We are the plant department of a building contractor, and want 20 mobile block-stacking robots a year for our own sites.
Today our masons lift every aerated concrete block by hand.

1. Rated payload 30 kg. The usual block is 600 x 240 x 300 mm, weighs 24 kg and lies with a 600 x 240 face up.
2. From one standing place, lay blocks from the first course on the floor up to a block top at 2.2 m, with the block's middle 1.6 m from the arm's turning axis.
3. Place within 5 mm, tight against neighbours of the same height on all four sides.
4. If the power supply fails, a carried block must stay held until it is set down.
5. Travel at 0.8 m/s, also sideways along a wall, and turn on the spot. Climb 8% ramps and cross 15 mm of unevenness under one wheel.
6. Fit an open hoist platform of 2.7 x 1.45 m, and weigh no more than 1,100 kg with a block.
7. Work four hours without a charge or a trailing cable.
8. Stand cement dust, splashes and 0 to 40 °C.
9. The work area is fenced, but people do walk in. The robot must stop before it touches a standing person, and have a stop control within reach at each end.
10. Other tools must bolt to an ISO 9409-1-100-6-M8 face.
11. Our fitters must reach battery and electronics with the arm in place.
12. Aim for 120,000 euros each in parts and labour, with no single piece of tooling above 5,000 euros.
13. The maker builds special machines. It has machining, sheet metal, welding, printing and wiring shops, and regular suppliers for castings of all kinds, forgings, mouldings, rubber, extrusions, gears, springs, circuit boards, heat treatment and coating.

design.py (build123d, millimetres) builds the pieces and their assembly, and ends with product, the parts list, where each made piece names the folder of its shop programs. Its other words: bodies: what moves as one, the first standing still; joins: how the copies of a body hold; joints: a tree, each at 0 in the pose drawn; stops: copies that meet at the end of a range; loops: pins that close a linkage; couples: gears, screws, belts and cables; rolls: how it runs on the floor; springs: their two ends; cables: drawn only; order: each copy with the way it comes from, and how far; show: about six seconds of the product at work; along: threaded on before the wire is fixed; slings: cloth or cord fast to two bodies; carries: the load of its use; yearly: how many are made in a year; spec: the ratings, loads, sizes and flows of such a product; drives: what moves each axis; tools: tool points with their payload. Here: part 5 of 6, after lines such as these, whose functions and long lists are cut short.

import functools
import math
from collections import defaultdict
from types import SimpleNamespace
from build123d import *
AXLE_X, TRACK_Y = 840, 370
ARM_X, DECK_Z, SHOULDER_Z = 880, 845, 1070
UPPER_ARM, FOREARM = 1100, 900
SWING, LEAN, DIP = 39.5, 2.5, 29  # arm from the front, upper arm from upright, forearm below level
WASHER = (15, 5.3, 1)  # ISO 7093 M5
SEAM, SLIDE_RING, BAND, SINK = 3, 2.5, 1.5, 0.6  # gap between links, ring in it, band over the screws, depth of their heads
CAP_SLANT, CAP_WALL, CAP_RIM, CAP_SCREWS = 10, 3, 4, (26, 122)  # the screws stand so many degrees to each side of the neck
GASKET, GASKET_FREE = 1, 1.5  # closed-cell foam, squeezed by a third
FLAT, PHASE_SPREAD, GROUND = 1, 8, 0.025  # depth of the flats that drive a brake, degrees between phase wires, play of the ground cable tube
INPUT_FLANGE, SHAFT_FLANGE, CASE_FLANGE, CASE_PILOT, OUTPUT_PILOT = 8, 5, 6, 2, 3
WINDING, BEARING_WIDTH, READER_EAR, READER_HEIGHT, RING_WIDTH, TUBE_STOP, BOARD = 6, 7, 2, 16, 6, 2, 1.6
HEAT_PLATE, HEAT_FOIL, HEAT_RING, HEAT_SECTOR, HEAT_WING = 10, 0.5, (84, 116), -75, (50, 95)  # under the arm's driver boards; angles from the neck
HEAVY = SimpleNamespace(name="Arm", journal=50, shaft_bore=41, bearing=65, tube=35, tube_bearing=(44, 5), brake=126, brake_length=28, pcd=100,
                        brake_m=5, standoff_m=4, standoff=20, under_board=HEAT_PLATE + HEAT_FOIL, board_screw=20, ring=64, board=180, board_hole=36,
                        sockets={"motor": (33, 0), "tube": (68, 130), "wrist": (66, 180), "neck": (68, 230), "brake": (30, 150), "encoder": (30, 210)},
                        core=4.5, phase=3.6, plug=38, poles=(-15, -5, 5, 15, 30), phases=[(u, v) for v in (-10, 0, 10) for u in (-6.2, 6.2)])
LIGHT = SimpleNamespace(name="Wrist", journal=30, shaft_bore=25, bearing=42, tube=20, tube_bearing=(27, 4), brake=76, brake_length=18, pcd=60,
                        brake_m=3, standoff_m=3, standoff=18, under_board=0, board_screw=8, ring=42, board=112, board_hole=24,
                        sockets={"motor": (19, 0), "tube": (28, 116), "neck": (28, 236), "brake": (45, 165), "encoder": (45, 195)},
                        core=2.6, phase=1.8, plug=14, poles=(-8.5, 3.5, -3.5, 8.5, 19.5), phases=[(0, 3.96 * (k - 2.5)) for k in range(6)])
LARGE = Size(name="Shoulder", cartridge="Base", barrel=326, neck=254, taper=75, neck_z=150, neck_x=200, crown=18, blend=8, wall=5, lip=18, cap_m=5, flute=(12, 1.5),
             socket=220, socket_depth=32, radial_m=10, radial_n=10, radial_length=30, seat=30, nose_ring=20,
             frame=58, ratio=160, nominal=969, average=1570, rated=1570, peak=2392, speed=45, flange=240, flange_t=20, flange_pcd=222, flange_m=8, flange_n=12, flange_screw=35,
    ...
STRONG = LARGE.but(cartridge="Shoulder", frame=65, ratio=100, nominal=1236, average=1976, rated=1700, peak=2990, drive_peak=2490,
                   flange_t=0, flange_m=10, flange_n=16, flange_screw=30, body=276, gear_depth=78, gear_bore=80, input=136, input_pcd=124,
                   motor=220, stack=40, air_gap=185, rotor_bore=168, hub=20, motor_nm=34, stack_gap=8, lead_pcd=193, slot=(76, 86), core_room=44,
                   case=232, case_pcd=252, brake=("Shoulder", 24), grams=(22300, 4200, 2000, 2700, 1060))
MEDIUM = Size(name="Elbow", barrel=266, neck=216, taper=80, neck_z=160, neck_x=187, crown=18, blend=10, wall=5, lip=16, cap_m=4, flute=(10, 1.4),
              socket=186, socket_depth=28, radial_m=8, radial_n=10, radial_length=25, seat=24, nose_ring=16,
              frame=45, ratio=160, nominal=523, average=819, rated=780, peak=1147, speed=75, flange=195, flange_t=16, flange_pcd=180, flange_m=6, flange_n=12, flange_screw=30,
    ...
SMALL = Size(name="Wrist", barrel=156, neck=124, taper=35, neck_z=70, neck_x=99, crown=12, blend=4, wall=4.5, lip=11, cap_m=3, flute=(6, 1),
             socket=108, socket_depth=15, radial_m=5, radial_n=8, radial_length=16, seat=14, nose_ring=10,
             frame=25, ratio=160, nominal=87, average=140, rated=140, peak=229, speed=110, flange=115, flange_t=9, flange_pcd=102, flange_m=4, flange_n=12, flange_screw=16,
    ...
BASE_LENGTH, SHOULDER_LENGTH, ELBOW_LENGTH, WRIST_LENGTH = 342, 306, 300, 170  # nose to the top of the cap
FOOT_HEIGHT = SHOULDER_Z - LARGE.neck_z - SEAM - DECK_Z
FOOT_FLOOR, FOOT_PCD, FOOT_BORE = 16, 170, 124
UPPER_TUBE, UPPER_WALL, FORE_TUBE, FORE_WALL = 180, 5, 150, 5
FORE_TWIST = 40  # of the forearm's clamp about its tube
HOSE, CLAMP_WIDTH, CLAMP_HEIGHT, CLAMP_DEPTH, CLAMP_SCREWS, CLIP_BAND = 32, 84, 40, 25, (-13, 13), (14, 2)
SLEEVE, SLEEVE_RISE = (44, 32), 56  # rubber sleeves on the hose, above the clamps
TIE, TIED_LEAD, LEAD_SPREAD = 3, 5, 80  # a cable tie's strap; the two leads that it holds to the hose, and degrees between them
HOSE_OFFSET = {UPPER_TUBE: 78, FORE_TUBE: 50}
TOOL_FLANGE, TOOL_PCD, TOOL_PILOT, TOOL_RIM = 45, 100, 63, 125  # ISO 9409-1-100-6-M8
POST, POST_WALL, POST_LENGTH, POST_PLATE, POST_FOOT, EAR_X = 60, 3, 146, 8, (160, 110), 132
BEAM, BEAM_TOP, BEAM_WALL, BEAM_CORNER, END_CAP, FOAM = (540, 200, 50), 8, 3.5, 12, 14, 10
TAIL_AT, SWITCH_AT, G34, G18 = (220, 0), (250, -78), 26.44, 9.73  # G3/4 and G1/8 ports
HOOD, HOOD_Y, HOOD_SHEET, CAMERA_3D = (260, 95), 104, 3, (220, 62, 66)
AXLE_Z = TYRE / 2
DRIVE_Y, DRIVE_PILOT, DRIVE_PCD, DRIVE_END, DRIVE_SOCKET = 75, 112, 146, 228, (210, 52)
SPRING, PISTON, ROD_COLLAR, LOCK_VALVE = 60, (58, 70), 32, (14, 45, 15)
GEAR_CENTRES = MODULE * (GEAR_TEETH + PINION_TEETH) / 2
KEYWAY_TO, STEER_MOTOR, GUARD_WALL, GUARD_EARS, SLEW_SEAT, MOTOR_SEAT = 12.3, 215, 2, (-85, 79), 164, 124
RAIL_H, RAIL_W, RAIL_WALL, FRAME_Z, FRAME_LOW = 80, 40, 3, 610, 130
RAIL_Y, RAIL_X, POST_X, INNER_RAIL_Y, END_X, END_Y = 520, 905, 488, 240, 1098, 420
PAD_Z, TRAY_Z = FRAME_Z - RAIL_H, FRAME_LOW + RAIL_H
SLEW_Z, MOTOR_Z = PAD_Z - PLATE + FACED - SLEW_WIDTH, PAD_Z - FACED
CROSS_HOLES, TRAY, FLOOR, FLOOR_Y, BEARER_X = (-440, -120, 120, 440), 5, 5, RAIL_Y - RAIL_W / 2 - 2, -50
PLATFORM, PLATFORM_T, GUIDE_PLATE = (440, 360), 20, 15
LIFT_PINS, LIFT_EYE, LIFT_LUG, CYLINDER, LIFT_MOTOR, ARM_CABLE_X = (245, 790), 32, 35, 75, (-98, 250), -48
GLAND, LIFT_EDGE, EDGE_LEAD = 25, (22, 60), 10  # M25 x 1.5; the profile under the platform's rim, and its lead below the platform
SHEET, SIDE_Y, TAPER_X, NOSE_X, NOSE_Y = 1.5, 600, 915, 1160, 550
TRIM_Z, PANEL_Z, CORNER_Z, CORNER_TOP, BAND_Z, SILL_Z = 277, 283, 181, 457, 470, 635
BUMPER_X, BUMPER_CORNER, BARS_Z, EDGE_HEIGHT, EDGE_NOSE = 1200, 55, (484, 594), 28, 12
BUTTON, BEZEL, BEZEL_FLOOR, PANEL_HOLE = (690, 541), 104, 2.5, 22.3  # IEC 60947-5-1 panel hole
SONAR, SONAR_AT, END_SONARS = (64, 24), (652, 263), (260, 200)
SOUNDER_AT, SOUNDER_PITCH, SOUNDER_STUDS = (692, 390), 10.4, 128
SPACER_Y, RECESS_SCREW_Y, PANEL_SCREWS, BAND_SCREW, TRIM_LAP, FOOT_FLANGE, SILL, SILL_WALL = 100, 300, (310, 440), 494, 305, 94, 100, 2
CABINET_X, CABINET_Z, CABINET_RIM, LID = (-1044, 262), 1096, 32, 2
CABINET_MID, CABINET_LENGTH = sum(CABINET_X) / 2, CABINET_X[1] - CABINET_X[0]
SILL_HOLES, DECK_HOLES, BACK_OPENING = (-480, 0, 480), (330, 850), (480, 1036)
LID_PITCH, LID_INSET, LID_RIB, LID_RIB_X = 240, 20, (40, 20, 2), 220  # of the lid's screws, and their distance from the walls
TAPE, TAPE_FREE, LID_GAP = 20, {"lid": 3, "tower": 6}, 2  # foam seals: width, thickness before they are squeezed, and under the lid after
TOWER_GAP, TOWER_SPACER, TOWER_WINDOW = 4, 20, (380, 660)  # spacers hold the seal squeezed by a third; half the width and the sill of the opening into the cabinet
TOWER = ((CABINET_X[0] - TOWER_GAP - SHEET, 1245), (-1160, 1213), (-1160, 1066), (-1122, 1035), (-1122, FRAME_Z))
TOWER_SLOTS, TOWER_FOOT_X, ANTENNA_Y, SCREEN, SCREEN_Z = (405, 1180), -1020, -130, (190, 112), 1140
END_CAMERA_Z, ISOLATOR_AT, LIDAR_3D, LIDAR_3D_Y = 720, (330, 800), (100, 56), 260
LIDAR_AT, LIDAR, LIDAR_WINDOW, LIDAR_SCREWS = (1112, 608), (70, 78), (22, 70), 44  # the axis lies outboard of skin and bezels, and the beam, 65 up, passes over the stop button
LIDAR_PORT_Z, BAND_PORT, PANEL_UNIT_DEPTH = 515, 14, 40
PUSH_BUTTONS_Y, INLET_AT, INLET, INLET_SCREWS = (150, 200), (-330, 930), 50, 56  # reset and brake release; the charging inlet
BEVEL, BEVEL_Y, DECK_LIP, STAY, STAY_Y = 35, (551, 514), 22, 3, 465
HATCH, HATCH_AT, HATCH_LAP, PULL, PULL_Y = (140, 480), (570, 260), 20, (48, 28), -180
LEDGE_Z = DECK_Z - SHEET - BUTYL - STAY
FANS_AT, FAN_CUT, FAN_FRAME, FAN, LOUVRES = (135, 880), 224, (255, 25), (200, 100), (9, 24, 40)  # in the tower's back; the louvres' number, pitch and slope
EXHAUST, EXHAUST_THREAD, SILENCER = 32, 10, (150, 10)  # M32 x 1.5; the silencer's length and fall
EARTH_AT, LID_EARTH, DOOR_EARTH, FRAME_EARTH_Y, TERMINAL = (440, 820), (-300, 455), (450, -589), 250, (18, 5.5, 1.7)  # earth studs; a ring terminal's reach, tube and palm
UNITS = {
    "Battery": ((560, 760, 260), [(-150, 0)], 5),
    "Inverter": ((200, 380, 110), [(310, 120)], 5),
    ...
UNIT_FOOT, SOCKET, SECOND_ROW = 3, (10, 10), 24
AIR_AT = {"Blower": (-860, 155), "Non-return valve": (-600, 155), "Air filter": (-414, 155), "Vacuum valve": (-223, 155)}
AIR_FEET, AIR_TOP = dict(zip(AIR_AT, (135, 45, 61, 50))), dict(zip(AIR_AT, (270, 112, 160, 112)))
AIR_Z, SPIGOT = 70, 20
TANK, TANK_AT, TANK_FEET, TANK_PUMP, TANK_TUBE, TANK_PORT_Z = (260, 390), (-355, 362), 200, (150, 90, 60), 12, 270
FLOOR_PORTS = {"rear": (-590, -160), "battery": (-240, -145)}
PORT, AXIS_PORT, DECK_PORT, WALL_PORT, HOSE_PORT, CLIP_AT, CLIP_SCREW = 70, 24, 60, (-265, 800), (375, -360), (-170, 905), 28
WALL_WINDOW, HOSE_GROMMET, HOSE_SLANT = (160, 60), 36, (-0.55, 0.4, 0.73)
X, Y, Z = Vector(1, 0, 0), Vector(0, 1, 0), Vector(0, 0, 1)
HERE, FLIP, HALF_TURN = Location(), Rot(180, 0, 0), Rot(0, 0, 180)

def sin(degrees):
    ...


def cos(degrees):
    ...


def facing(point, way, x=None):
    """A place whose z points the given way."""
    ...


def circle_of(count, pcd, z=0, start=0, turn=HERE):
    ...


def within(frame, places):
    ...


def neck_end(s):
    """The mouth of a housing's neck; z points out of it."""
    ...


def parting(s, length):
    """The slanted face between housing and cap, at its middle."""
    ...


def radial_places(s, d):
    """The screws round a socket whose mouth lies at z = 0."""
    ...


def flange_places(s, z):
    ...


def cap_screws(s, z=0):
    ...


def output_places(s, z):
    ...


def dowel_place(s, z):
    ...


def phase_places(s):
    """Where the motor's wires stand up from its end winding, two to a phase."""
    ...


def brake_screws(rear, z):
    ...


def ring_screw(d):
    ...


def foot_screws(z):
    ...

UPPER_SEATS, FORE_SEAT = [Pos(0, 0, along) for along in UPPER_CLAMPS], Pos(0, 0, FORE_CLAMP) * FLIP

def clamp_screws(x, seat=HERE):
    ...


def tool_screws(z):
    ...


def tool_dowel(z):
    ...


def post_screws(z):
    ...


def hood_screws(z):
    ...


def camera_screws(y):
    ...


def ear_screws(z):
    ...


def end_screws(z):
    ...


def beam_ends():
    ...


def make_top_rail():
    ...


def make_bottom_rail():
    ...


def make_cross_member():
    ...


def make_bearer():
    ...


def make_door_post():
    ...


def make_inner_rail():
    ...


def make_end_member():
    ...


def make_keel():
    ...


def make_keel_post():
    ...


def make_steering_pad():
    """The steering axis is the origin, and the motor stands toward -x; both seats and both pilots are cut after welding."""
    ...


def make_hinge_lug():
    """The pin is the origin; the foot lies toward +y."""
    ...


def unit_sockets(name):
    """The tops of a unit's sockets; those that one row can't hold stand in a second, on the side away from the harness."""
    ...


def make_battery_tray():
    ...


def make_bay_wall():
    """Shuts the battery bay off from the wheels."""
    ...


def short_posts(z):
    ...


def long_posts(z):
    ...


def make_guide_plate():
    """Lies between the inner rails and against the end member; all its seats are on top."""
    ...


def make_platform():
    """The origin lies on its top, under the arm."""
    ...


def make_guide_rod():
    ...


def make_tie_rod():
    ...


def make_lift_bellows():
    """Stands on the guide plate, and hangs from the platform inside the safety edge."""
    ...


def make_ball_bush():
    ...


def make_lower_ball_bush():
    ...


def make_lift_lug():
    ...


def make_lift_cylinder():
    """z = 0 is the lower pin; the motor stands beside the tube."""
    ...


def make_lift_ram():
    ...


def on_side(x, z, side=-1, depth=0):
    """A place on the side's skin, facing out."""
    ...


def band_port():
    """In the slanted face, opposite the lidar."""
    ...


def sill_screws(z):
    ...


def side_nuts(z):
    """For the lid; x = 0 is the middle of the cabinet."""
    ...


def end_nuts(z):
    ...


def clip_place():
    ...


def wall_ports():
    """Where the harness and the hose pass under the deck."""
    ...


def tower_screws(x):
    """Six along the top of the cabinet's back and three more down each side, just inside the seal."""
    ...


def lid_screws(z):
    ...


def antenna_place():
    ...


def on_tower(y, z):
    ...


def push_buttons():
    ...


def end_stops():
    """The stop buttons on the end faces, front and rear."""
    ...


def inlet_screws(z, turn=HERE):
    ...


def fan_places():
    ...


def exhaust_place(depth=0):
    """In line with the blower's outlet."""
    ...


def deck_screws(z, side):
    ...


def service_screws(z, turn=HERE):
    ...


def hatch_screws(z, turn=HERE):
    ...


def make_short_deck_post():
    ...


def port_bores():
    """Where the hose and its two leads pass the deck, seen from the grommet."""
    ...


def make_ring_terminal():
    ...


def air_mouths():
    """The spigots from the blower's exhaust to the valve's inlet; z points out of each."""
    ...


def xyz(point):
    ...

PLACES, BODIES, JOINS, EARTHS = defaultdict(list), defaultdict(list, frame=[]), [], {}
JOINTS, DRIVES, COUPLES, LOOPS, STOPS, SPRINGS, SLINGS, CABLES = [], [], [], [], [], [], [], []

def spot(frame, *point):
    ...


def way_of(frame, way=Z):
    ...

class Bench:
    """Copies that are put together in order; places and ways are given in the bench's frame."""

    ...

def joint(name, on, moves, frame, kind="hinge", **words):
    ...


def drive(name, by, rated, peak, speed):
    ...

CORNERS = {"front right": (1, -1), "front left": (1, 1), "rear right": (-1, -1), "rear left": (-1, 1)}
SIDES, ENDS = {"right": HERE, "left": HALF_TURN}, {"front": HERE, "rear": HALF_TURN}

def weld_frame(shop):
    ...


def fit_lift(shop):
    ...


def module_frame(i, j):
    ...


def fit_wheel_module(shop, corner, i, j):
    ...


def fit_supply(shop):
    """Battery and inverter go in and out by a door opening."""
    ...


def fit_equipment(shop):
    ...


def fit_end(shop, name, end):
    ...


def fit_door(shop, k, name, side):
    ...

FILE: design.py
def fit_body(shop):
    for k, (name, side) in enumerate(SIDES.items()):
        fit_door(shop, k, name, side)
    for side in SIDES.values():
        here = shop.at(side)
        skirt = here.put("Skirt", way=-Y, travel=120)
        here.screws(6, 16, [Pos(x, -RAIL_Y, FRAME_LOW - SHEET) * FLIP for x in CROSS_HOLES], "Button")
        here.each("Sonar", [on_side(i * SONAR_AT[0], SONAR_AT[1], depth=2 * SHEET) for i in (-1, 1)], join="snap", to=skirt)
    for name, end in ENDS.items():
        fit_end(shop, name, end)


def fit_tower(shop):
    tower = Bench()
    front = tower.put("Tower front")
    tower.each("Clinch nut M5", [place * FLIP for place in tower_screws(TOWER[0][0])], travel=10, join="press", to=front)
    back = tower.put("Tower back", way=-X, join="weld", to=front)
    for j in (-1, 1):
        tower.put("Tower side", Pos(0, j * (SIDE_Y - SHEET / 2), 0), Y * j, join="weld", to=[front, back])
    tower.put("Touch screen", on_tower(0, SCREEN_Z), join="snap", to=back)
    for piece, place in (("Body camera", on_tower(0, END_CAMERA_Z)), ("Antenna", antenna_place()), *[("Push button", place) for place in push_buttons()]):
        tower.through_panel(piece, place)
    tower.through_panel("Stop button", end_stops()[1])
    tower.put("Contact block", end_stops()[1], X, 30)
    inlet = tower.at(on_tower(*INLET_AT))
    inlet.put("Charging inlet")
    inlet.screws(4, 12, inlet_screws(4))
    inlet.each("Nut M4", inlet_screws(-SHEET, FLIP), travel=10)
    switch = tower.at(on_tower(*ISOLATOR_AT))
    switch.put("Isolator", way=-Z, travel=100)
    switch.put("Panel nut", travel=20)
    switch.put("Isolator key", travel=20)
    elbow = tower.put("Exhaust elbow", exhaust_place())
    tower.put("Exhaust nut", exhaust_place(SHEET) * FLIP, travel=EXHAUST_THREAD + SPIGOT)
    tower.put("Exhaust cuff", exhaust_place(EXHAUST_THREAD + SPIGOT) * FLIP, travel=SPIGOT + 2, join="clamp", to=elbow)
    tower.each("Fan", fan_places(), travel=FAN[1] + 10, join="snap", to=back)
    tower.earth_stud(front)
    tower.put("Tower seal", way=X, join="glue", to=front)
    tower.each("Tower spacer", tower_screws(CABINET_X[0] - TOWER_GAP), join="glue", to=front)
    shop.take("tower", tower, -X)
    shop.each("Washer M5", tower_screws(CABINET_X[0] + SHEET), travel=45)
    shop.screws(5, 12, tower_screws(CABINET_X[0] + SHEET + WASHER[2]), sunk=CABINET_RIM)
    shop.each("Cap screw M6x20", [Pos(TOWER_FOOT_X, j * INNER_RAIL_Y, FRAME_Z + FLOOR + SHEET) for j in (-1, 1)], path=[(0, 0, 30), (20, 0, 0), (0, 0, 500)])


def fit_top(shop):
    cabinet, halves = Bench(), [Pos(CABINET_MID, 0, 0) * side for side in SIDES.values()]
    walls = cabinet.each("Cabinet side", halves, way=-X, travel=40, join="weld", to=cabinet.put("Cabinet front"))
    ledge = cabinet.put("Deck ledge", Pos(0, 0, LEDGE_Z), X, join="weld", to="Cabinet front-1")  # stitch welds below, seam sealer above
    cabinet.earth_stud(cabinet.put("Cabinet back", way=-X, join="weld", to=walls))
    for half, *hosts in zip(halves, walls, ("Cabinet front-1", "Cabinet back-1")):
        for host, nuts in zip(hosts, (side_nuts, end_nuts)):
            cabinet.each("Clinch nut M5", [half * nut * FLIP for nut in nuts(CABINET_Z - SHEET)], travel=10, join="press", to=host)
    clip_screw = clip_place() * Pos(CLIP_SCREW, 0, 0)
    cabinet.put("Clinch nut M5", clip_screw * Pos(0, 0, -SHEET) * FLIP, travel=10, join="press", to="Cabinet front-1")
    for piece, place in zip(("Wall grommet", "Hose grommet"), wall_ports()):
        cabinet.put(piece, place, join="snap", to="Cabinet front-1")
    cabinet.put("Hose clip", clip_place())
    cabinet.screws(5, 10, [clip_screw * Pos(0, 0, 2)], "Button")
    shop.each("Sill", halves)
    shop.each("Sill spacer", [half * place for half in halves for place in sill_screws(FRAME_Z + SILL_WALL)])
    shop.put("Floor tape", Pos(CABINET_X[1] + SHEET, 0, FRAME_Z + FLOOR), join="glue", to="Equipment floor-1")
    shop.take("cabinet", cabinet, travel=620)
    shop.screws(6, 40, [half * place for half in halves for place in sill_screws(SILL_Z + SHEET)])
    fit_tower(shop)
    shop.put("Lid seal", Pos(CABINET_MID, 0, CABINET_Z), join="glue", to=walls)
    lid = Bench(Pos(CABINET_MID, 0, CABINET_Z + LID_GAP))
    roof = lid.put("Cabinet lid")
    lid.earth_stud(roof)
    lid.each("Lid rib", [Pos(i * LID_RIB_X, 0, -LID_RIB[1] / 2) * Rot(0, 0, 90) for i in (-1, 1)], way=-Z, join="glue", to=roof)
    shop.take("lid", lid)
    shop.screws(5, 10, within(lid.frame, lid_screws(LID)), "Button")

    deck = Bench()
    wall = deck.put("Deck wall")
    deck.put("Front lidar", facing((NOSE_X, LIDAR_3D_Y, END_CAMERA_Z), X, Y), join="snap", to=wall)
    deck.through_panel("Body camera", facing((NOSE_X, 0, END_CAMERA_Z), X))
    deck.through_panel("Stop button", end_stops()[0])
    deck.put("Contact block", end_stops()[0], -X, 30)
    shop.take("deck", deck, path=[(0, 0, 10), (950, 0, 0)])
    for k, place in enumerate(Pos(x, 0, 0) * side for x in DECK_HOLES for side in SIDES.values()):
        stay = Bench(place)
        stay.put("Clinch nut M5", Pos(0, -STAY_Y, DECK_Z - SHEET - STAY) * FLIP, travel=10, join="press", to=stay.put("Deck stay"))
        shop.take(f"deck stay {k + 1}", stay, travel=240)
    shop.screws(6, 20, [Pos(x, j * RAIL_Y, FRAME_Z + SHEET + STAY) for x in DECK_HOLES for j in (-1, 1)])
    shop.put("Deck tape", Pos(0, 0, LEDGE_Z + STAY), join="glue", to=ledge)
    hatch = shop.at(Pos(*HATCH_AT, DECK_Z))
    for j, hand, nuts in ((-1, "Right", service_screws(DECK_Z - SHEET, FLIP)), (1, "Left", within(hatch.frame, hatch_screws(-SHEET, FLIP)))):
        half = Bench()
        half.each("Clinch nut M5", nuts, travel=10, join="press", to=half.put(f"{hand} deck cover"))
        shop.take(f"{hand.lower()} cover", half, path=[(0, 0, 30), (0, j * (SIDE_Y + 20), 0)])
    shop.put("Service cover", Pos(0, 0, DECK_Z))
    shop.screws(5, 10, deck_screws(DECK_Z + SHEET, -1) + service_screws(DECK_Z + SHEET), "Button")
    hatch.put("Hatch pull", Pos(0, PULL_Y, SHEET), join="snap", to=hatch.put("Deck hatch"))
    hatch.screws(5, 8, hatch_screws(SHEET), "Button")
    shop.screws(5, 8, deck_screws(DECK_Z, 1) + short_posts(DECK_Z), "Button")
    shop.screws(5, 16, long_posts(DECK_Z), "Button")
    shop.put("Deck grommet", Pos(*HOSE_PORT, DECK_Z), join="snap", to="Right deck cover-1")


# The arm's plane: AHEAD lies in it, ASIDE is the way of the shoulder, elbow and first wrist axes.
AHEAD = Vector(cos(SWING), sin(SWING), 0)
ASIDE, UP_ARM, DOWN_ARM = AHEAD.cross(Z), Z * cos(LEAN) + AHEAD * sin(LEAN), AHEAD * cos(DIP) - Z * sin(DIP)
FOOT = Pos(ARM_X, 0, DECK_Z)


def housing_at(s, centre, axis, neck):
    return facing(centre - axis * s.neck_z, axis, neck)


def sidestep(s):
    return s.neck_z + SEAM + s.neck_x


BASE = Vector(ARM_X, 0, SHOULDER_Z)
SHOULDER = BASE + ASIDE * sidestep(LARGE)
ELBOW = SHOULDER + UP_ARM * UPPER_ARM
FORE = ELBOW - ASIDE * sidestep(MEDIUM)
WRIST_1 = FORE + DOWN_ARM * FOREARM
WRIST_2 = WRIST_1 + ASIDE * sidestep(SMALL)
WRIST_3 = WRIST_2 + AHEAD * sidestep(SMALL)
J1, J2 = housing_at(LARGE, BASE, Z, ASIDE), housing_at(LARGE, SHOULDER, ASIDE, UP_ARM)
J3, KNEE = housing_at(MEDIUM, ELBOW, ASIDE, -UP_ARM), housing_at(MEDIUM, FORE, -DOWN_ARM, ASIDE)
J4, J5, J6 = housing_at(SMALL, WRIST_1, -ASIDE, -DOWN_ARM), housing_at(SMALL, WRIST_2, -AHEAD, -ASIDE), housing_at(SMALL, WRIST_3, Z, -AHEAD)
UPPER_FRAME, FORE_FRAME = facing(SHOULDER, UP_ARM, ASIDE.cross(UP_ARM)), facing(FORE, DOWN_ARM, ASIDE.cross(DOWN_ARM)) * Rot(0, 0, FORE_TWIST)
FLANGE = Pos(J6.position - Z * SEAM)
TOOL = FLANGE * Pos(0, 0, -TOOL_FLANGE - POST_LENGTH - 2 * POST_PLATE)

# name: size, housing, its length, its frame, its body, the mouth that takes the output, the output's body
AXES = {
    "J1": (LARGE, "Base housing", BASE_LENGTH, J1, "shoulder", FOOT * Pos(0, 0, FOOT_HEIGHT), "lift"),
    "J2": (STRONG, "Shoulder housing", SHOULDER_LENGTH, J2, "upper arm", J1 * neck_end(LARGE), "shoulder"),
    "J3": (MEDIUM, "Elbow housing", ELBOW_LENGTH, J3, "upper arm", KNEE * neck_end(MEDIUM), "forearm"),
    "J4": (SMALL, "Wrist housing", WRIST_LENGTH, J4, "forearm", J5 * neck_end(SMALL), "wrist 1"),
    "J5": (SMALL, "Wrist housing", WRIST_LENGTH, J5, "wrist 1", J6 * neck_end(SMALL), "wrist 2"),
    "J6": (SMALL, "Wrist housing", WRIST_LENGTH, J6, "wrist 2", FLANGE, "tool"),
}
RANGES = {"J3": [-165 + (90 + DIP - LEAN), 165 + (90 + DIP - LEAN)]}  # 165 to each side of the straight arm; the others turn 360 each way


def build_joint(name):
    """A housing with its cartridge, output flange, encoder and board."""
    s, piece, length, frame, body, mouth, output_body = AXES[name]
    rear, spinning = s.rear, f"{name} rotor"
    turned = frame.inverse() * mouth * Pos(0, 0, SEAM)
    bench, core, motor = Bench(frame, body), Bench(frame, body), Bench(frame, body)
    case, output, wave = core.unit([(f"{s.cartridge} reducer case", body), (f"{s.cartridge} reducer output", output_body, turned), (f"{s.cartridge} reducer input", spinning)])
    on_rotor, hollow = core.at(body=spinning), Bench(frame, spinning)
    shaft = hollow.put(f"{s.cartridge} rotor shaft")
    steady = hollow.unit([(f"{rear.name} tube bearing outer", spinning), (f"{rear.name} tube bearing inner", output_body)], Pos(0, 0, s.wall_z), -Z, 90)
    core.take(f"{name} shaft", hollow)
    on_rotor.screws(s.input_m, s.shaft_grip + 7, circle_of(4, s.input_pcd, s.input_z + s.shaft_grip))
    magnets = on_rotor.put(f"{s.cartridge} rotor", travel=100, join="glue", to=shaft)
    cup = motor.put(f"{s.cartridge} motor case")
    outer, inner = motor.unit([(f"{rear.name} bearing outer", body), (f"{rear.name} bearing inner", spinning)], Pos(0, 0, s.wall_z), -Z, 80)
    windings = motor.put(f"{s.cartridge} stator", way=-Z, travel=80, join="glue", to=cup)
    core.take(f"{name} motor", motor, travel=120)
    core.screws(s.case_m, s.case_screw, circle_of(4, s.case_pcd, s.gear_back + CASE_FLANGE, 45))
    core.unit([(f"{s.brake[0]} brake body", body), (f"{s.brake[0]} brake disc", spinning)], Pos(0, 0, s.brake_z))
    core.screws(rear.brake_m, rear.brake_length + 7, brake_screws(rear, s.reader_z))
    collar = on_rotor.at(Pos(0, 0, s.reader_z + 1) * HALF_TURN)  # keeps the brake's hub on its flats
    collar.put(f"{rear.name} motor ring")
    collar.screws(3, 6, ring_screw(rear.journal - 2 * FLAT + 12), "Set")
    JOINS.extend([[outer, cup, "glue"], [inner, shaft, "press"], [steady[0], shaft, "glue"]])  # retaining compound on the outer rings

    bench.put(piece)
    bench.take(f"{name} cartridge", core, *((Z, length + 20) if s.from_cap else (-Z, s.reader_z + 20)))
    bench.screws(s.flange_m, s.flange_screw, flange_places(s, s.seat - s.flange_t))
    on_output = bench.at(turned, output_body)
    on_output.put(f"Dowel {s.dowel}x{2 * s.dowel + 4}", dowel_place(s, s.output_z + s.dowel + 2)[0], join="press", to=output)
    spigot = on_output.put(f"{s.name} output flange", way=-Z)
    on_output.screws(s.output_m, s.output_screw, output_places(s, s.output_z - s.web))
    on_output.put(f"{s.name} cable tube", travel=360, join="glue", to=[spigot, steady[1]])
    collar = on_output.at(Pos(0, 0, s.reader_z + READER_HEIGHT - RING_WIDTH))
    collar.put(f"{rear.name} output ring", travel=160)
    collar.screws(3, 6, ring_screw(rear.tube + 12), "Set", rear.ring / 2 - rear.tube / 2)
    bench.put(f"{rear.name} encoder reader", Pos(0, 0, s.reader_z), travel=160)
    bench.step([bench.copy(f"Standoff M{rear.standoff_m}x{rear.standoff}", place) for place in circle_of(3, rear.pcd, s.reader_z + READER_EAR, 60)])
    if rear.under_board:
        cooler, wing = bench.aside(Pos(0, 0, s.board_z - rear.under_board)), sum(HEAT_WING) / 2
        cooler.put(f"{s.name} gap pad", join="glue", to=cooler.put(f"{s.name} heat plate"))
        bench.take(f"{name} heat plate", cooler, path=[(-s.lip * cos(wing), -s.lip * sin(wing), 0), (0, 0, 120)])
        bench.put("Heat foil", Pos(0, 0, s.board_z - HEAT_FOIL), travel=120)
    bench.put(f"{rear.name} driver board", Pos(0, 0, s.board_z), travel=120)
    bench.screws(rear.standoff_m, rear.board_screw, circle_of(3, rear.pcd, s.board_z + BOARD, 60))

    rides = name in ("J1", "J2")  # these two housings turn about their outputs
    joint(name, *((output_body, body) if rides else (body, output_body)), frame, range=RANGES.get(name, [-360, 360]))
    joint(spinning, body, spinning, frame * Pos(0, 0, s.wall_z))
    COUPLES.append({"follows": spinning, "drive": name, "ratio": s.ratio if rides else -s.ratio, "between": [wave, case if rides else output], "unit": True})
    drive(name, [windings, magnets], s.rated, s.drive_peak, s.speed)
    return bench


def lock_socket(shop, s, mouth, body):
    here = shop.at(mouth, body)
    here.screws(s.radial_m, s.radial_length, radial_places(s, s.neck - 2 * (BAND + SINK)), "Sunk")
    host = [name for name in BODIES[body] if any(word in name for word in ("housing", "Arm foot", "Tool flange"))][-1]
    here.put(f"{s.name} band", Rot(0, 0, -90), join="glue", to=host, in_place="wound")  # a bead of RTV silicone, slit for service


def couple(shop, name, group, bench):
    """Joins the output of an axis and the socket that takes it; bench holds whichever of the two is new."""
    s, _, _, _, _, mouth, body = AXES[name]
    way = Z if name in ("J1", "J2") else -Z
    shop.at(mouth, body).put(f"{s.name} slide ring", way=way)
    shop.at(mouth, body).put(f"{s.name} seal", Pos(0, 0, SEAM / 2), way)
    shop.at(mouth).take(group, bench, way, 60)
    lock_socket(shop, s, mouth, body)


def fit_clamp(shop, link, tube, seat):
    shop.put(f"{link} clamp", seat, X)
    shop.put(f"{link} clip", seat, X)
    shop.screws(5, 35, clamp_screws(tube / 2 + CLAMP_DEPTH + CLIP_BAND[1], seat))


def fit_arm(shop):
    shop.at(FOOT, "lift").put("Arm foot")
    shop.at(FOOT, "lift").screws(12, 35, foot_screws(FOOT_FLOOR))
    couple(shop, "J1", "base joint", build_joint("J1"))
    couple(shop, "J2", "shoulder joint", build_joint("J2"))

    link, root, head = Bench(body="upper arm"), J2 * neck_end(LARGE), J3 * neck_end(MEDIUM)
    tube = link.put("Upper arm tube", UPPER_FRAME, join="glue", to=link.put("Upper arm root", root))
    link.put("Upper arm head", head, UP_ARM, join="glue", to=tube)
    for end, frame in (("Upper arm root", root), ("Upper arm head", head)):
        link.pin_lap(end, frame, f"{end}-1")
    shop.take("upper arm", link, UP_ARM)
    lock_socket(shop, LARGE, root, "upper arm")
    shop.take("elbow joint", build_joint("J3"), UP_ARM)
    lock_socket(shop, MEDIUM, head, "upper arm")
    for seat in UPPER_SEATS:
        fit_clamp(shop.at(UPPER_FRAME, "upper arm"), "Upper arm", UPPER_TUBE, seat)

    link, tip = Bench(body="forearm"), J4 * neck_end(SMALL)
    link.put("Elbow housing", KNEE)
    root = link.put("Forearm root", KNEE, DOWN_ARM)
    link.at(KNEE).screws(MEDIUM.flange_m, MEDIUM.flange_screw, flange_places(MEDIUM, MEDIUM.seat - MEDIUM.flange_t))
    tube = link.put("Forearm tube", FORE_FRAME, travel=80, join="glue", to=root)
    link.put("Forearm tip", tip, DOWN_ARM, join="glue", to=tube)
    for end, frame in (("Forearm root", KNEE), ("Forearm tip", tip)):
        link.pin_lap(end, frame, f"{end}-1")
    link.put("Forearm collar", KNEE, DOWN_ARM, FOREARM, "glue", root)
    fit_clamp(link.at(FORE_FRAME), "Forearm", FORE_TUBE, FORE_SEAT)
    couple(shop, "J3", "forearm", link)
    shop.take("first wrist joint", build_joint("J4"), DOWN_ARM)
    lock_socket(shop, SMALL, tip, "forearm")
    couple(shop, "J4", "second wrist joint", build_joint("J5"))
    couple(shop, "J5", "third wrist joint", build_joint("J6"))
    link = Bench(FLANGE, "tool")
    link.put("Tool flange")
    couple(shop, "J6", "tool flange", link)

    for s, _, length, frame, body, *_ in [*AXES.values(), (MEDIUM, "", ELBOW_LENGTH, KNEE, "forearm")]:
        top = shop.at(frame * parting(s, length), body)
        top.put(f"{s.name} gasket")
        top.put(f"{s.name} cap", parting(s, 0).inverse(), Z)
        top.screws(s.cap_m, 12, cap_screws(s, GASKET + CAP_RIM), sunk=s.barrel / 4)


def fit_tool(shop):
    here, post, beam, eye = shop.at(TOOL, "tool"), Bench(TOOL, "tool"), Bench(TOOL, "tool"), Bench(TOOL, "tool")
    head_z = POST_PLATE + POST_LENGTH
    tube = post.put("Post tube", Pos(0, 0, POST_PLATE), join="weld", to=post.put("Post foot"))
    head = post.put("Post head", Pos(0, 0, head_z), join="weld", to=tube)
    post.put("Dowel 8x20", tool_dowel(head_z + 20)[0], Z, join="press", to=head)
    post.put("Junction box", Pos(0, 0, head_z + POST_PLATE))
    post.screws(5, 20, ear_screws(head_z + POST_PLATE + 12))
    here.take("tool post", post, -Z)
    here.screws(8, 20, tool_screws(head_z))
    section = beam.put("Suction beam")
    for end in beam_ends():
        beam.put("Beam gasket", end)
        beam.put("Beam cap", end * Pos(0, 0, GASKET))
        beam.screws(4, 16, within(end, end_screws(GASKET + 7)))
    beam.put("Foam seal", Pos(0, 0, -BEAM[2] - FOAM), -Z, join="glue", to=section)  # self-adhesive, peels off
    beam.put("Hose cuff", Pos(*TAIL_AT, 36) * Rot(0, 0, 90), join="clamp", to=beam.put("Hose tail", Pos(*TAIL_AT)))
    beam.put("Vacuum switch", Pos(*SWITCH_AT))
    eye.put("Camera hood")
    eye.put("Tool camera", way=Y)
    eye.screws(5, 10, camera_screws(HOOD_Y - HOOD_SHEET), "Button")
    beam.take("tool camera", eye)
    beam.screws(5, 10, hood_screws(HOOD_SHEET), "Button")
    here.take("suction beam", beam, -Z, 120)
    here.screws(6, 16, post_screws(POST_PLATE))
    here.put("Block", Pos(0, 0, -BEAM[2] - 0.7 * FOAM), -Z)  # only the vacuum holds it (25 kPa, 1.4 kN); it rides with the tool's body


SHOP = Bench()
weld_frame(SHOP)
fit_lift(SHOP)
for corner, signs in CORNERS.items():
    fit_wheel_module(SHOP, corner, *signs)
fit_supply(SHOP)
fit_body(SHOP)
fit_equipment(SHOP)
fit_top(SHOP)
fit_arm(SHOP)
fit_tool(SHOP)

# ---------------------------------------------------------------- Cables and hoses

RED, DARK, ORANGE, GREY, GREEN, BEIGE = "#c0281e plastic", "black rubber", "#e8731a plastic", "grey plastic", "#2f8f46 plastic", "#e6cdb9 plastic"
EARTH_LEAD, GREEN_YELLOW = 5, "#9bbf30 plastic"
MAIN_CORE, MOTOR_CABLE, SUPPLY_CABLE, BRAKE_CABLE, DATA_CABLE, SIGNAL_LEAD, BEND = 13, 10, 8, 5.5, 5, 3, 3.3  # diameters; radius of a bend in diameters
SPINE, LANE, LANES = (-314, 762), 11, 10  # y and z of the harness's first lane, pitch of its lanes, lanes in a layer
BIGHT = ((300, 270, 90), (415, 390, 0), (530, 270, -90), (532, 115, -80), (635, 0, -12))  # x, y and heading of the hose's loose loop on the deck, which lift and J1 draw on
TWISTS, TIED_AT = (-75, -52), (5, 7, 8, 11, 14, 18, 21)  # where the two leads lie round the hose, in turn; the points of its way that have a tie
UNDER_RAILS, RISER, OVER_RIM, OVER_FANS, BESIDE_LIFT = 503, (590, -160), -28, 1015, -230
EDGE_OUTLET = (1030, 575)  # of a bumper edge's lead, in the quarter that the lidar doesn't scan
CORES = (RED, RED, DARK, DARK, GREEN)  # through the arm: two for 48 V, two for its return, and the bus pair


def cable(d, finish, *way):
    """Straight runs between corners that are rounded; a name in the way is the body that carries the points after it."""
    body, bodies, corners = "frame", [], []
    for item in way:
        if isinstance(item, str):
            body = item
        else:
            bodies.append(body)
            corners.append(Vector(item))
    runs = [(b - a).normalized() for a, b in zip(corners, corners[1:])]
    through = [(bodies[0], corners[0], runs[0])]
    for body, corner, before, after in zip(bodies[1:], corners[1:], runs, runs[1:] + runs[-1:]):
        cut = BEND * d * math.tan(math.radians(before.get_angle(after)) / 2)
        for point, run in ((corner - before * cut, before), (corner + after * cut, after)):
            if (point - through[-1][1]).length > 1.5:
                through.append((body, point, run))
    CABLES.append({"d": d, "finish": finish, "through": [[body, xyz(point), xyz(run)] for body, point, run in through]})


def sockets(name):
    """The sockets of each copy of a unit."""
    z = TRAY_Z + TRAY if name in ("Battery", "Inverter") else FRAME_Z + FLOOR
    return [[top + Vector(x, y, z) for top in unit_sockets(name)] for x, y in UNITS[name][1]]


def arch(a, b, z, *over):
    """Up from a, level at z over some (x, y), and down to b."""
    a, b = Vector(a), Vector(b)
    return [a, (a.X, a.Y, z), *[(x, y, z) for x, y in over], (b.X, b.Y, z), b]


def wire_earth(source, bar):
    """From the inverter to the frame and on to the doors; from the earth bar to tower, cabinet and lid."""
    def lead(host, straight=27):
        return [spot(EARTHS[host], TERMINAL[0] + x, 0, TERMINAL[1] / 2 + 0.1) for x in (0, straight)]

    end, _ = lead("Bearer-2")
    cable(EARTH_LEAD, GREEN_YELLOW, source, (source.X, source.Y, end.Z), (source.X, end.Y, end.Z), end)
    for k in (1, 2):
        cable(EARTH_LEAD, GREEN_YELLOW, *lead(f"Bottom rail-{k}", 120), f"{list(SIDES)[k - 1]} door", *lead(f"Door-{k}", 120)[::-1])
    for host, socket in zip(("Tower front-1", "Cabinet back-1", "Cabinet lid-1"), bar[1:]):
        end, low = lead(host)
        cable(EARTH_LEAD, GREEN_YELLOW, end, low, (socket.X, socket.Y, low.Z), socket)


def wire_chassis():
    def layers(*numbers):
        return ((SPINE[0] + LANE * k, SPINE[1] + LANE * n) for n in numbers for k in range(LANES))

    lanes, outgoing = layers(0, 1, 2, 6, 7, 8, 9), layers(3, 4, 5)  # the middle layers pass through the cabinet's front

    def harness(d, finish, start, end, *over):
        """From the last point of start along a lane of the spine to the first point of end."""
        a, b = Vector(start[-1]), Vector(end[0])
        y, z = next(outgoing if max(a.X, b.X) > CABINET_X[1] else lanes)
        leave = over[0][0] if over else b.X
        along = [(a.X, y), (leave, y)] * (abs(leave - a.X) > 2 * BEND * d)
        cable(d, finish, *start[:-1], *arch(a, b, z, *along, *over), *end[1:])

    def riser(x, y, k, count):
        return spot(Pos(x, y) * Rot(0, 0, 360 * k / count), 21, 0, 0)

    def from_below(socket, k, z=560):
        port = riser(*FLOOR_PORTS["battery"], k, 9)
        return [socket, (socket.X, socket.Y, z), (port.X, port.Y, z)]

    def from_tower(place, depth, k):
        end, out = spot(place, 0, 0, -depth), spot(place, 0, 0, -depth - 25)
        return [end, out, (out.X, out.Y, OVER_FANS), (CABINET_X[0] + 60 + 7 * k, out.Y, OVER_FANS)]

    def from_nose(y, depth):
        x = NOSE_X - depth
        return [(x, y, END_CAMERA_Z), (x - 22, y, END_CAMERA_Z), (x - 22, BESIDE_LIFT, END_CAMERA_Z)]

    ((battery,), (inverter,), (controller,), (computer,), drivers, (first, second), (fuse,), (busbar,), (block,), (earth,), (converter,), (router,), (gyro,),
     (safety,), (precharge,), (buffer,), (ways,)) = map(sockets, UNITS)
    inputs, terminals, floor = iter(computer), iter(safety), FRAME_Z + FLOOR
    poles = [spot(on_tower(*ISOLATOR_AT), k * MAIN_CORE, 0, -44) for k in (-1, 1)]
    for socket, pole in zip((fuse[1], block[3]), poles):
        cable(MAIN_CORE, RED, socket, (socket.X, socket.Y, pole.Z), (socket.X - 40, pole.Y, pole.Z), pole)
    cable(MAIN_CORE, RED, *arch(block[4], first[3], 750, (block[4].X + 50, 25), (first[3].X - 50, 25)))
    cable(MAIN_CORE, RED, *arch(first[1], second[3], 750))
    cable(MAIN_CORE, RED, *arch(second[1], busbar[12], 748))
    cable(SIGNAL_LEAD, RED, *arch(first[0], precharge[2], 720))
    cable(SIGNAL_LEAD, RED, *arch(precharge[0], busbar[14], 695))
    for k, (finish, end) in enumerate(((RED, fuse[0]), (DARK, busbar[11]))):
        *low, port = from_below(battery[k], k + 1)
        cable(MAIN_CORE, finish, *low, *arch(port, end, 716 + 15 * k))
    cable(MOTOR_CABLE, DARK, *arch(busbar[13], block[2], 708))
    harness(MOTOR_CABLE, RED, from_below(inverter[0], 0, 530), [block[1]])
    harness(SUPPLY_CABLE, RED, [block[0]], [converter[0]])
    harness(EARTH_LEAD, GREEN_YELLOW, from_below(inverter[2], 8, 554), [earth[0]])
    wire_earth(inverter[3], earth)
    mains, run = (arch((x, 0, 0), (x, y, z), z + 30)[1:] for x, y, z in (Vector(*AIR_AT["Blower"], floor + AIR_TOP["Blower"]) + X * k for k in (0, 25)))
    harness(SUPPLY_CABLE, DARK, from_below(inverter[1], 7, 543), mains)
    for socket, driver in zip(busbar, drivers):
        harness(SUPPLY_CABLE, RED, [socket], [driver[0]])
    for k, finish in enumerate((RED, DARK)):
        harness(MAIN_CORE, finish, [busbar[9 + k]], [controller[1 - k]])
        next(lanes)  # a main core takes two lanes
    for before, after in zip(drivers, drivers[1:]):
        cable(DATA_CABLE, GREEN, *arch(before[3], after[2], 745))
        cable(BRAKE_CABLE, RED, *arch(before[5], after[4], 745))
    cable(SUPPLY_CABLE, RED, *arch(converter[1], buffer[0], 755))
    harness(SUPPLY_CABLE, RED, [buffer[1]], [ways[0]])
    for way, load in zip(ways[1:], (next(inputs), next(terminals), controller[10])):
        harness(DATA_CABLE, RED, [way], [load])
    harness(BRAKE_CABLE, RED, [ways[5]], [drivers[0][4]])
    harness(DATA_CABLE, DARK, from_tower(antenna_place(), 16, 0), [router[0]])
    screen, rear_eye = from_tower(on_tower(0, SCREEN_Z), PANEL_UNIT_DEPTH, 1), spot(on_tower(0, END_CAMERA_Z), 0, 0, -30)
    for start in ([next(terminals)], [drivers[0][2]], [router[1]], [gyro[0]], screen, [rear_eye, rear_eye + X * 100],
                  from_nose(0, 30), from_nose(LIDAR_3D_Y, PANEL_UNIT_DEPTH), [controller[2]]):
        harness(DATA_CABLE, GREEN, start, [next(inputs)])
    harness(SIGNAL_LEAD, GREY, [(*AIR_AT["Vacuum valve"], floor + AIR_TOP["Vacuum valve"])], [next(inputs)])

    (x, z), low = BUTTON, UNDER_RAILS
    button, lamp, camera = ([(x, y, z - under), (x, y, low), (x - 90, y, low)] for y, under in ((SIDE_Y - 40, 20), (SIDE_Y - 30, 20), (22 - SIDE_Y, 10.5)))

    def from_recess(k):
        """Through the band's grommet, one lead above the other."""
        x, y = 1000 + 6 * k, 205 - 6 * k
        return [*[spot(band_port(), 0, 0, out) + Z * 4.5 * k for out in (25, -30)], (x, END_Y, low), (x, y, low), (680, y, low)]

    edges = [[(*EDGE_OUTLET, z - k * EDGE_HEIGHT / 2), (*EDGE_OUTLET, from_recess(k)[0].Z), *from_recess(k)] for z, k in zip(BARS_Z, (-1, 1))]
    guards = [button, *edges, [Vector(*LIDAR_AT, LIDAR_PORT_Z) - way_of(band_port()) * LIDAR[0] / 2, *from_recess(0)[1:]]]
    for j in (-1, 1):
        (x, z), y = SONAR_AT, j * (SIDE_Y - 12)
        guards.append([(x - SONAR[0] / 2 + 3.2, y, z), (x - 60, y, z), (x - 92, y - j * 23, z), (x - 92, y - j * 23, low)])
        y, z = j * END_SONARS[0], END_SONARS[1]
        guards.append([(NOSE_X - 14, y, z), (END_X, y, z), (END_X, y, low), (END_X, j * 190, low), (680, j * 190, low)])
    x, z = SOUNDER_AT
    sounder = [(x, SIDE_Y - SHEET - 30, z), (x, SIDE_Y - 50, z), (x - 80, SIDE_Y - 50, z), (x - 80, SIDE_Y - 50, low)]
    for end, at, extra in zip(ENDS.values(), (RISER, FLOOR_PORTS["rear"]), ([], [sounder])):
        for k, lead in enumerate([*guards, lamp, camera, *extra]):
            start = [*[spot(end, *point) for point in lead], riser(*at, k, 11) + Z * low]
            harness(SIGNAL_LEAD if k < 3 else DATA_CABLE, GREY, start, [next(terminals if k < len(guards) else inputs)])

    lift_motor = Vector(ARM_X + LIFT_MOTOR[0], 0, LIFT_PINS[0] + LIFT_MOTOR[1] + SOCKET[1])
    harness(MOTOR_CABLE, ORANGE, [drivers[8][1]], [(RISER[0], 0, 560), (lift_motor.X, 0, 560), lift_motor])
    gland_x, strip_y = ARM_X + ARM_CABLE_X, LIFT_EDGE[0] - PLATFORM[1] / 2

    def lift_loop(k):
        """Comes between the lower bushes, hangs under the platform, and takes up the lift's stroke."""
        x, between, y = gland_x - 44, -10 - 5 * k, -52 - 5.5 * k
        return [(600 + 6 * k, between, 575), (x, between, 575), (x, y, 575), (x, y, 380), (gland_x, y, 380), "lift", (gland_x, y, 660)]

    *loop, (x, y, _) = lift_loop(len(CORES))
    z = DECK_Z - PLATFORM_T - EDGE_LEAD
    harness(SIGNAL_LEAD, GREY, [next(terminals)], [*loop, (x, y, z), (x, strip_y, z)])
    for k, finish in enumerate(CORES):
        in_gland = [spot(Pos(gland_x, 0) * in_bundle(HEAVY, k), 0, 0, z) for z in (780, DECK_Z + 5)]
        harness(core_size(HEAVY, k), finish, [controller[3 + k]], [*lift_loop(k), *in_gland, *tube_way("J1", k, 12)[::-1]])

    for n, (corner, (i, j)) in enumerate(CORNERS.items()):
        module, (y, rise) = module_frame(i, j), DRIVE_SOCKET
        over = [[(x - LANE * k, INNER_RAIL_Y)] * (j > 0) for x in [575 if i > 0 else -760] for k in (0, 1)]
        harness(MOTOR_CABLE, ORANGE, [drivers[2 * n][1]], [(i * (AXLE_X - GEAR_CENTRES), j * TRACK_Y, MOTOR_Z + STEER_MOTOR + SOCKET[1])], *over[0])
        harness(MOTOR_CABLE, ORANGE, [drivers[2 * n + 1][1]], [
            spot(module, 0, 0, FRAME_Z), f"{corner} steering", *[spot(module, *p) for p in ((0, 0, 418), (44, 70, 418), (44, y - 5, 400), (44, y, 325))],
            f"{corner} upright", spot(module, 0, y, AXLE_Z + rise + 25), spot(module, 0, y, AXLE_Z + rise)], *over[1])
        valve = [spot(PLACES["Shock body"][n], 0, -LOCK_VALVE[1] - out, LOCK_VALVE[2]) for out in (0, 8)]
        cable(SIGNAL_LEAD, GREY, f"{corner} damper", *valve, spot(module, -35, y + 16, 330), f"{corner} upright", *[spot(module, 0, y + 12, AXLE_Z + z) for z in (80, 42)])

    buttons = [from_tower(place, PANEL_UNIT_DEPTH, k) for k, place in enumerate(push_buttons(), 2)]
    for start in ([first[2]], [second[2]], [precharge[1]], [controller[11]], *buttons):
        harness(SIGNAL_LEAD, GREY, start, [next(terminals)])
    harness(DATA_CABLE, GREEN, [drivers[-1][3]], [next(terminals)])
    for start in (from_below(battery[4], 5, 515), from_below(inverter[4], 6, 520)):
        harness(DATA_CABLE, GREEN, start, [next(inputs)])
    harness(DATA_CABLE, GREEN, [next(inputs)], run)
    pump = Vector(TANK_AT[0], TANK_AT[1] - TANK_PUMP[1] / 2, floor + TANK[1] + TANK_PUMP[2] / 2)
    harness(DATA_CABLE, RED, [ways[4]], [pump - Y * 110, pump])
    for way, place in zip(ways[6:], fan_places()):
        harness(SIGNAL_LEAD, RED, [way], [spot(place, 0, 0, -FAN[1] - out) for out in (20, 0)])
    inlet = on_tower(*INLET_AT) * Pos(0, 0, -PANEL_UNIT_DEPTH)
    for k, finish in enumerate((RED, DARK)):
        pole, (*below, (x, y, z)) = spot(inlet, 0, 10 - 20 * k, 0), from_below(battery[2 + k], 3 + k, 545 - 15 * k)
        cable(MAIN_CORE, finish, *below, (x, y, z), (x, y, pole.Z), (x - 120, pole.Y, pole.Z), pole)
    harness(SIGNAL_LEAD, GREY, [spot(inlet, -15, 0, -out) for out in (0, 130)], [next(terminals)])  # the pilot contact
    tool_lanes = [next(outgoing), next(outgoing)]
    front_stop, rear_stop = [place * Pos(0, 15, 0) for place in end_stops()]  # the leads end on the contact blocks
    for start in ([spot(front_stop, 0, 0, -out) for out in (48, 73)], from_tower(rear_stop, 48, 6)):
        harness(DATA_CABLE, GREY, start, [next(terminals)])
    return controller[8:10], tool_lanes


def core_size(rear, k):
    return SIGNAL_LEAD if CORES[k] == GREEN else rear.core


def in_bundle(rear, k):
    """Where a core lies in a round bundle about z."""
    return Pos(circle_of(len(CORES), 2 * rear.core)[k].position)


def rim_of(rear):
    """How far from the axis leads pass the driver board."""
    return rear.board / 2 + rear.core + 2


def board_sockets(rear):
    """Places on a driver board; x points away from the axis."""
    return {name: Rot(0, 0, angle) * Pos(r, 0, BOARD) for name, (r, angle) in rear.sockets.items()}


def over_board(s, socket, pole, to):
    """A lead from its pole of a plug, up and across to above a point."""
    start = spot(Pos(0, 0, s.board_z) * board_sockets(s.rear)[socket], *pole, 0)
    return arch(start, to, start.Z + s.rear.plug + BEND * s.rear.core)[:-1]


def tube_way(name, k, beyond=8):
    """From the driver board down the hollow shaft and out of the output flange; the elbow feeds the wrists from its fused outlet."""
    s, _, _, frame, body, _, output_body = AXES[name]
    socket, rear = ("wrist", LIGHT) if name == "J3" else ("tube", s.rear)
    out = spot(in_bundle(rear, k), 0, 0, s.output_z - s.web - beyond)
    return [body, *[spot(frame, Vector(p)) for p in over_board(s, socket, (0, rear.poles[k]), out)], body, output_body, spot(frame, out), output_body]


def neck_way(name, k):
    """From the driver board over its rim and into the neck."""
    s, _, _, frame, body, *_ = AXES[name]
    rear, pitch = s.rear, s.rear.core + 0.4
    below = spot(Rot(0, 0, OVER_RIM), rim_of(rear), (k - 2) * pitch, s.board_z - rear.under_board - 12)
    inside = [*over_board(s, "neck", (0, rear.poles[k]), below), below, (s.case / 2 + s.core_room, (k - 4) * pitch, s.neck_z)]
    return [body, *[spot(frame, Vector(p)) for p in inside], body]


def wire_arm():
    for k, finish in enumerate(CORES):
        heavy, light = core_size(HEAVY, k), core_size(LIGHT, k)
        cable(heavy, finish, *neck_way("J1", k), *tube_way("J2", k)[::-1])
        cable(heavy, finish, *neck_way("J2", k), *neck_way("J3", k)[::-1])
        cable(light, finish, *tube_way("J3", k), spot(KNEE, 0, 4 * (k - 2), MEDIUM.neck_z), *neck_way("J4", k)[::-1])
        cable(light, finish, *tube_way("J4", k), *neck_way("J5", k)[::-1])
        cable(light, finish, *tube_way("J5", k), *neck_way("J6", k)[::-1])
    for s, _, _, frame, body, *_ in AXES.values():
        rear = s.rear
        rise, outward = BEND * rear.phase, rim_of(rear) - s.lead_pcd / 2
        ends = [("motor", pole, rear.phase, ORANGE, [*[spot(root, x, 0, rise) for x in (outward, 0) if outward], root.position]) for pole, root in zip(rear.phases, phase_places(s))]
        for name, finish, r, z in (("brake", DARK, rear.brake / 2, s.reader_z - rear.brake_length / 2), ("encoder", GREY, rear.ring / 2 + 4, s.reader_z + READER_HEIGHT / 2)):
            ends.append((name, (0, 0), SIGNAL_LEAD, finish, [spot(Rot(0, 0, rear.sockets[name][1]), x, 0, z) for x in (rim_of(rear), r)]))
        for name, pole, d, finish, way in ends:
            cable(d, finish, body, *[spot(frame, Vector(p)) for p in (*over_board(s, name, pole, way[0]), *way)])

def dress_arm(tool_sockets, lanes):
    """The vacuum hose from the blower to the beam with its two wear sleeves, and the leads of camera and vacuum switch that are tied to it."""
    mouths = [mouth.position for mouth in air_mouths()]
    for ends in zip(mouths[1::2], mouths[2::2]):
        cable(HOSE, BEIGE, *ends)
    cable(HOSE, DARK, mouths[0], exhaust_place(EXHAUST_THREAD + SPIGOT).position)  # silicone, for the hot exhaust
    tee = Vector(*AIR_AT["Non-return valve"], FRAME_Z + FLOOR + AIR_TOP["Non-return valve"])
    tank = Vector(TANK_AT[0] - TANK[0] / 2 - SPIGOT, TANK_AT[1], FRAME_Z + FLOOR + TANK_PORT_Z)
    cable(TANK_TUBE, BEIGE, tee, (tee.X, tee.Y, tank.Z), (tee.X, tank.Y, tank.Z), tank)
    port, slant, valve = Vector(*HOSE_PORT, DECK_Z), Vector(HOSE_SLANT), mouths[-1]
    arm = facing((0, 0, 0), Z, AHEAD)

    def by(body, frame, point, run, side):
        return body, spot(frame, *point), way_of(frame, run).normalized(), way_of(frame, side)

    def eye(body, seat, tube, sense):
        return [by(body, seat, (tube / 2 + HOSE_OFFSET[tube], 0, z), Z * sense, Y * sense) for z in (-CLIP_BAND[0], SLEEVE_RISE + SLEEVE[1] / 2)[::sense]]

    shoulder, elbow, wrist = Pos(BASE) * arm, Pos(ELBOW) * arm, Pos(WRIST_1) * arm
    under = [by("frame", HERE, *row, Z) for row in ((valve, X), ((CABINET_X[1] + 130, valve.Y, valve.Z), X), ((560, -20, valve.Z), -Y), ((590, -310, valve.Z), -Y),
                                                   ((480, -425, valve.Z + 45), (-1, 0, 0.6)))]
    shown = [by("frame", HERE, port, slant, (-0.45, -0.62, 0)),
             by("frame", clip_place(), (0, 0, HOSE / 2 + 4), -Y, Z),
             *[by("frame", Pos(x, y, DECK_Z + 22) * Rot(0, 0, heading), (0, 0, 0), X, -Y) for x, y, heading in BIGHT],
             by("shoulder", shoulder, (-184, -30, -58), (0.1, -0.6, 0.8), -X),
             by("shoulder", shoulder, (-160, -170, 62), (0, -0.8, 0.62), -X),
             *eye("upper arm", UPPER_FRAME * UPPER_SEATS[0], UPPER_TUBE, 1),
             by("upper arm", UPPER_FRAME, (150, 0, 585), Z, Y),
             *eye("upper arm", UPPER_FRAME * UPPER_SEATS[1], UPPER_TUBE, 1),
             by("upper arm", elbow, (-165, 10, -105), (0, 0.25, 1), -X),
             by("upper arm", elbow, (-160, 60, 30), (0.25, 0.5, 0.83), -X),
             by("forearm", elbow, (0, 165, 132), (1, 0.25, -0.05), Z),
             by("forearm", FORE_FRAME, (140, 0, 350), (-0.12, 0, 1), Y),
             *eye("forearm", FORE_FRAME * FORE_SEAT, FORE_TUBE, -1),
             by("forearm", wrist, (70, -25, 82), (0.65, 0.45, -0.6), Z),
             by("wrist 1", wrist, (135, 45, -45), (0.45, 0.05, -0.9), Y),
             by("tool", TOOL, (0, 112, 158), (1, -0.35, 0), Z),
             by("tool", TOOL, (120, 62, 160), (1, -0.45, -0.1), Z)]
    tail = by("tool", TOOL, (*TAIL_AT, 36), -Z, Z)
    CABLES.append({"d": HOSE, "finish": BEIGE, "through": [[body, xyz(point), xyz(run)] for body, point, run, _ in (*under, *shown, tail)]})
    for seat in UPPER_SEATS:
        cable(SLEEVE[0], DARK, "upper arm", *[spot(UPPER_FRAME * seat, UPPER_TUBE / 2 + HOSE_OFFSET[UPPER_TUBE], 0, SLEEVE_RISE + k * SLEEVE[1] / 2) for k in (-1, 1)])
    bundle = [(body, facing(point, run, side - run * side.dot(run)) * Rot(0, 0, TWISTS[n % 2])) for n, (body, point, run, side) in enumerate(shown[:-1])]
    for body, place in (bundle[n] for n in TIED_AT):
        strap = within(place * Pos(TIED_LEAD / 2, 0, 0), circle_of(6, HOSE + TIED_LEAD + TIE))
        CABLES.append({"d": TIE, "finish": "black plastic", "through": [[body, xyz(at.position), xyz(way_of(at, Y))] for at in (*strap, strap[0])]})

    top = 2 * POST_PLATE + POST_LENGTH + 11
    for k, (socket, (y, z)) in enumerate(zip(tool_sockets, lanes)):
        tied = [(body, spot(place * Rot(0, 0, LEAD_SPREAD * (0.5 - k)), HOSE / 2 + (TIED_LEAD / 2 if n in TIED_AT else 10), 0, 0), way_of(place)) for n, (body, place) in enumerate(bundle)]
        bore = port + port_bores()[k + 1].position
        below = bore - slant * ((DECK_Z - z + 30) / slant.Z)
        cable(TIED_LEAD, DARK, *arch(socket, below, z, (socket.X, y), (below.X + 60, y))[:-2], below, bore + slant * 2 * TIED_LEAD)
        box = by("tool", TOOL, (EAR_X - 18 + 10 * k, 16, top), -Y, Z)
        CABLES[-1]["through"] += [[body, xyz(point), xyz(run)] for body, point, run, *_ in (*tied[1:], box)]
    lens = (-70, HOOD_Y + 50, (HOOD[1] + CAMERA_3D[2]) / 2 + SOCKET[1])
    for d, way in ((DATA_CABLE, [(EAR_X + 15, 16, top), (EAR_X + 15, 35, top), (EAR_X + 15, 35, 115), (*lens[:2], 115), lens]),
                   (SIGNAL_LEAD, [(EAR_X + 39, 0, top), (EAR_X + 55, 0, top), (SWITCH_AT[0] - 25, -30, 125), (*SWITCH_AT, 60), (*SWITCH_AT, 24)])):
        cable(d, DARK, "tool", *[spot(TOOL, *point) for point in way])


dress_arm(*wire_chassis())
wire_arm()


def copies(name, piece):
    return [place * piece for place in PLACES[name]]


if __name__ == "__main__":
    assembly = Compound(children=[
        *copies("Bottom rail", make_bottom_rail()),  # Bottom rail
        *copies("Cross member", make_cross_member()),  # Cross member
        *copies("Bearer", make_bearer()),  # Bearer
        *copies("Door post", make_door_post()),  # Door post
        *copies("Top rail", make_top_rail()),  # Top rail
        *copies("Inner rail", make_inner_rail()),  # Inner rail
        *copies("Steering pad", make_steering_pad()),  # Steering pad
        *copies("End member", make_end_member()),  # End member
        *copies("Keel post", make_keel_post()),  # Keel post
        *copies("Keel", make_keel()),  # Keel
        *copies("Lift lug", make_lift_lug()),  # Lift lug
        *copies("Hinge lug", make_hinge_lug()),  # Hinge lug
        *copies("Guide plate", make_guide_plate()),  # Guide plate
        *copies("Ring terminal", make_ring_terminal()),  # Ring terminal
        *copies("Battery tray", make_battery_tray()),  # Battery tray
        *copies("Bay wall", make_bay_wall()),  # Bay wall
        *copies("Lift cylinder", make_lift_cylinder()),  # Lift cylinder
        *copies("Lift ram", make_lift_ram()),  # Lift ram
        *copies("Ball bush", make_ball_bush()),  # Ball bush
        *copies("Lower ball bush", make_lower_ball_bush()),  # Lower ball bush
        *copies("Short deck post", make_short_deck_post()),  # Short deck post
        *copies("Platform", make_platform()),  # Platform
        *copies("Guide rod", make_guide_rod()),  # Guide rod
        *copies("Tie rod", make_tie_rod()),  # Tie rod
        *copies("Lift bellows", make_lift_bellows()),  # Lift bellows
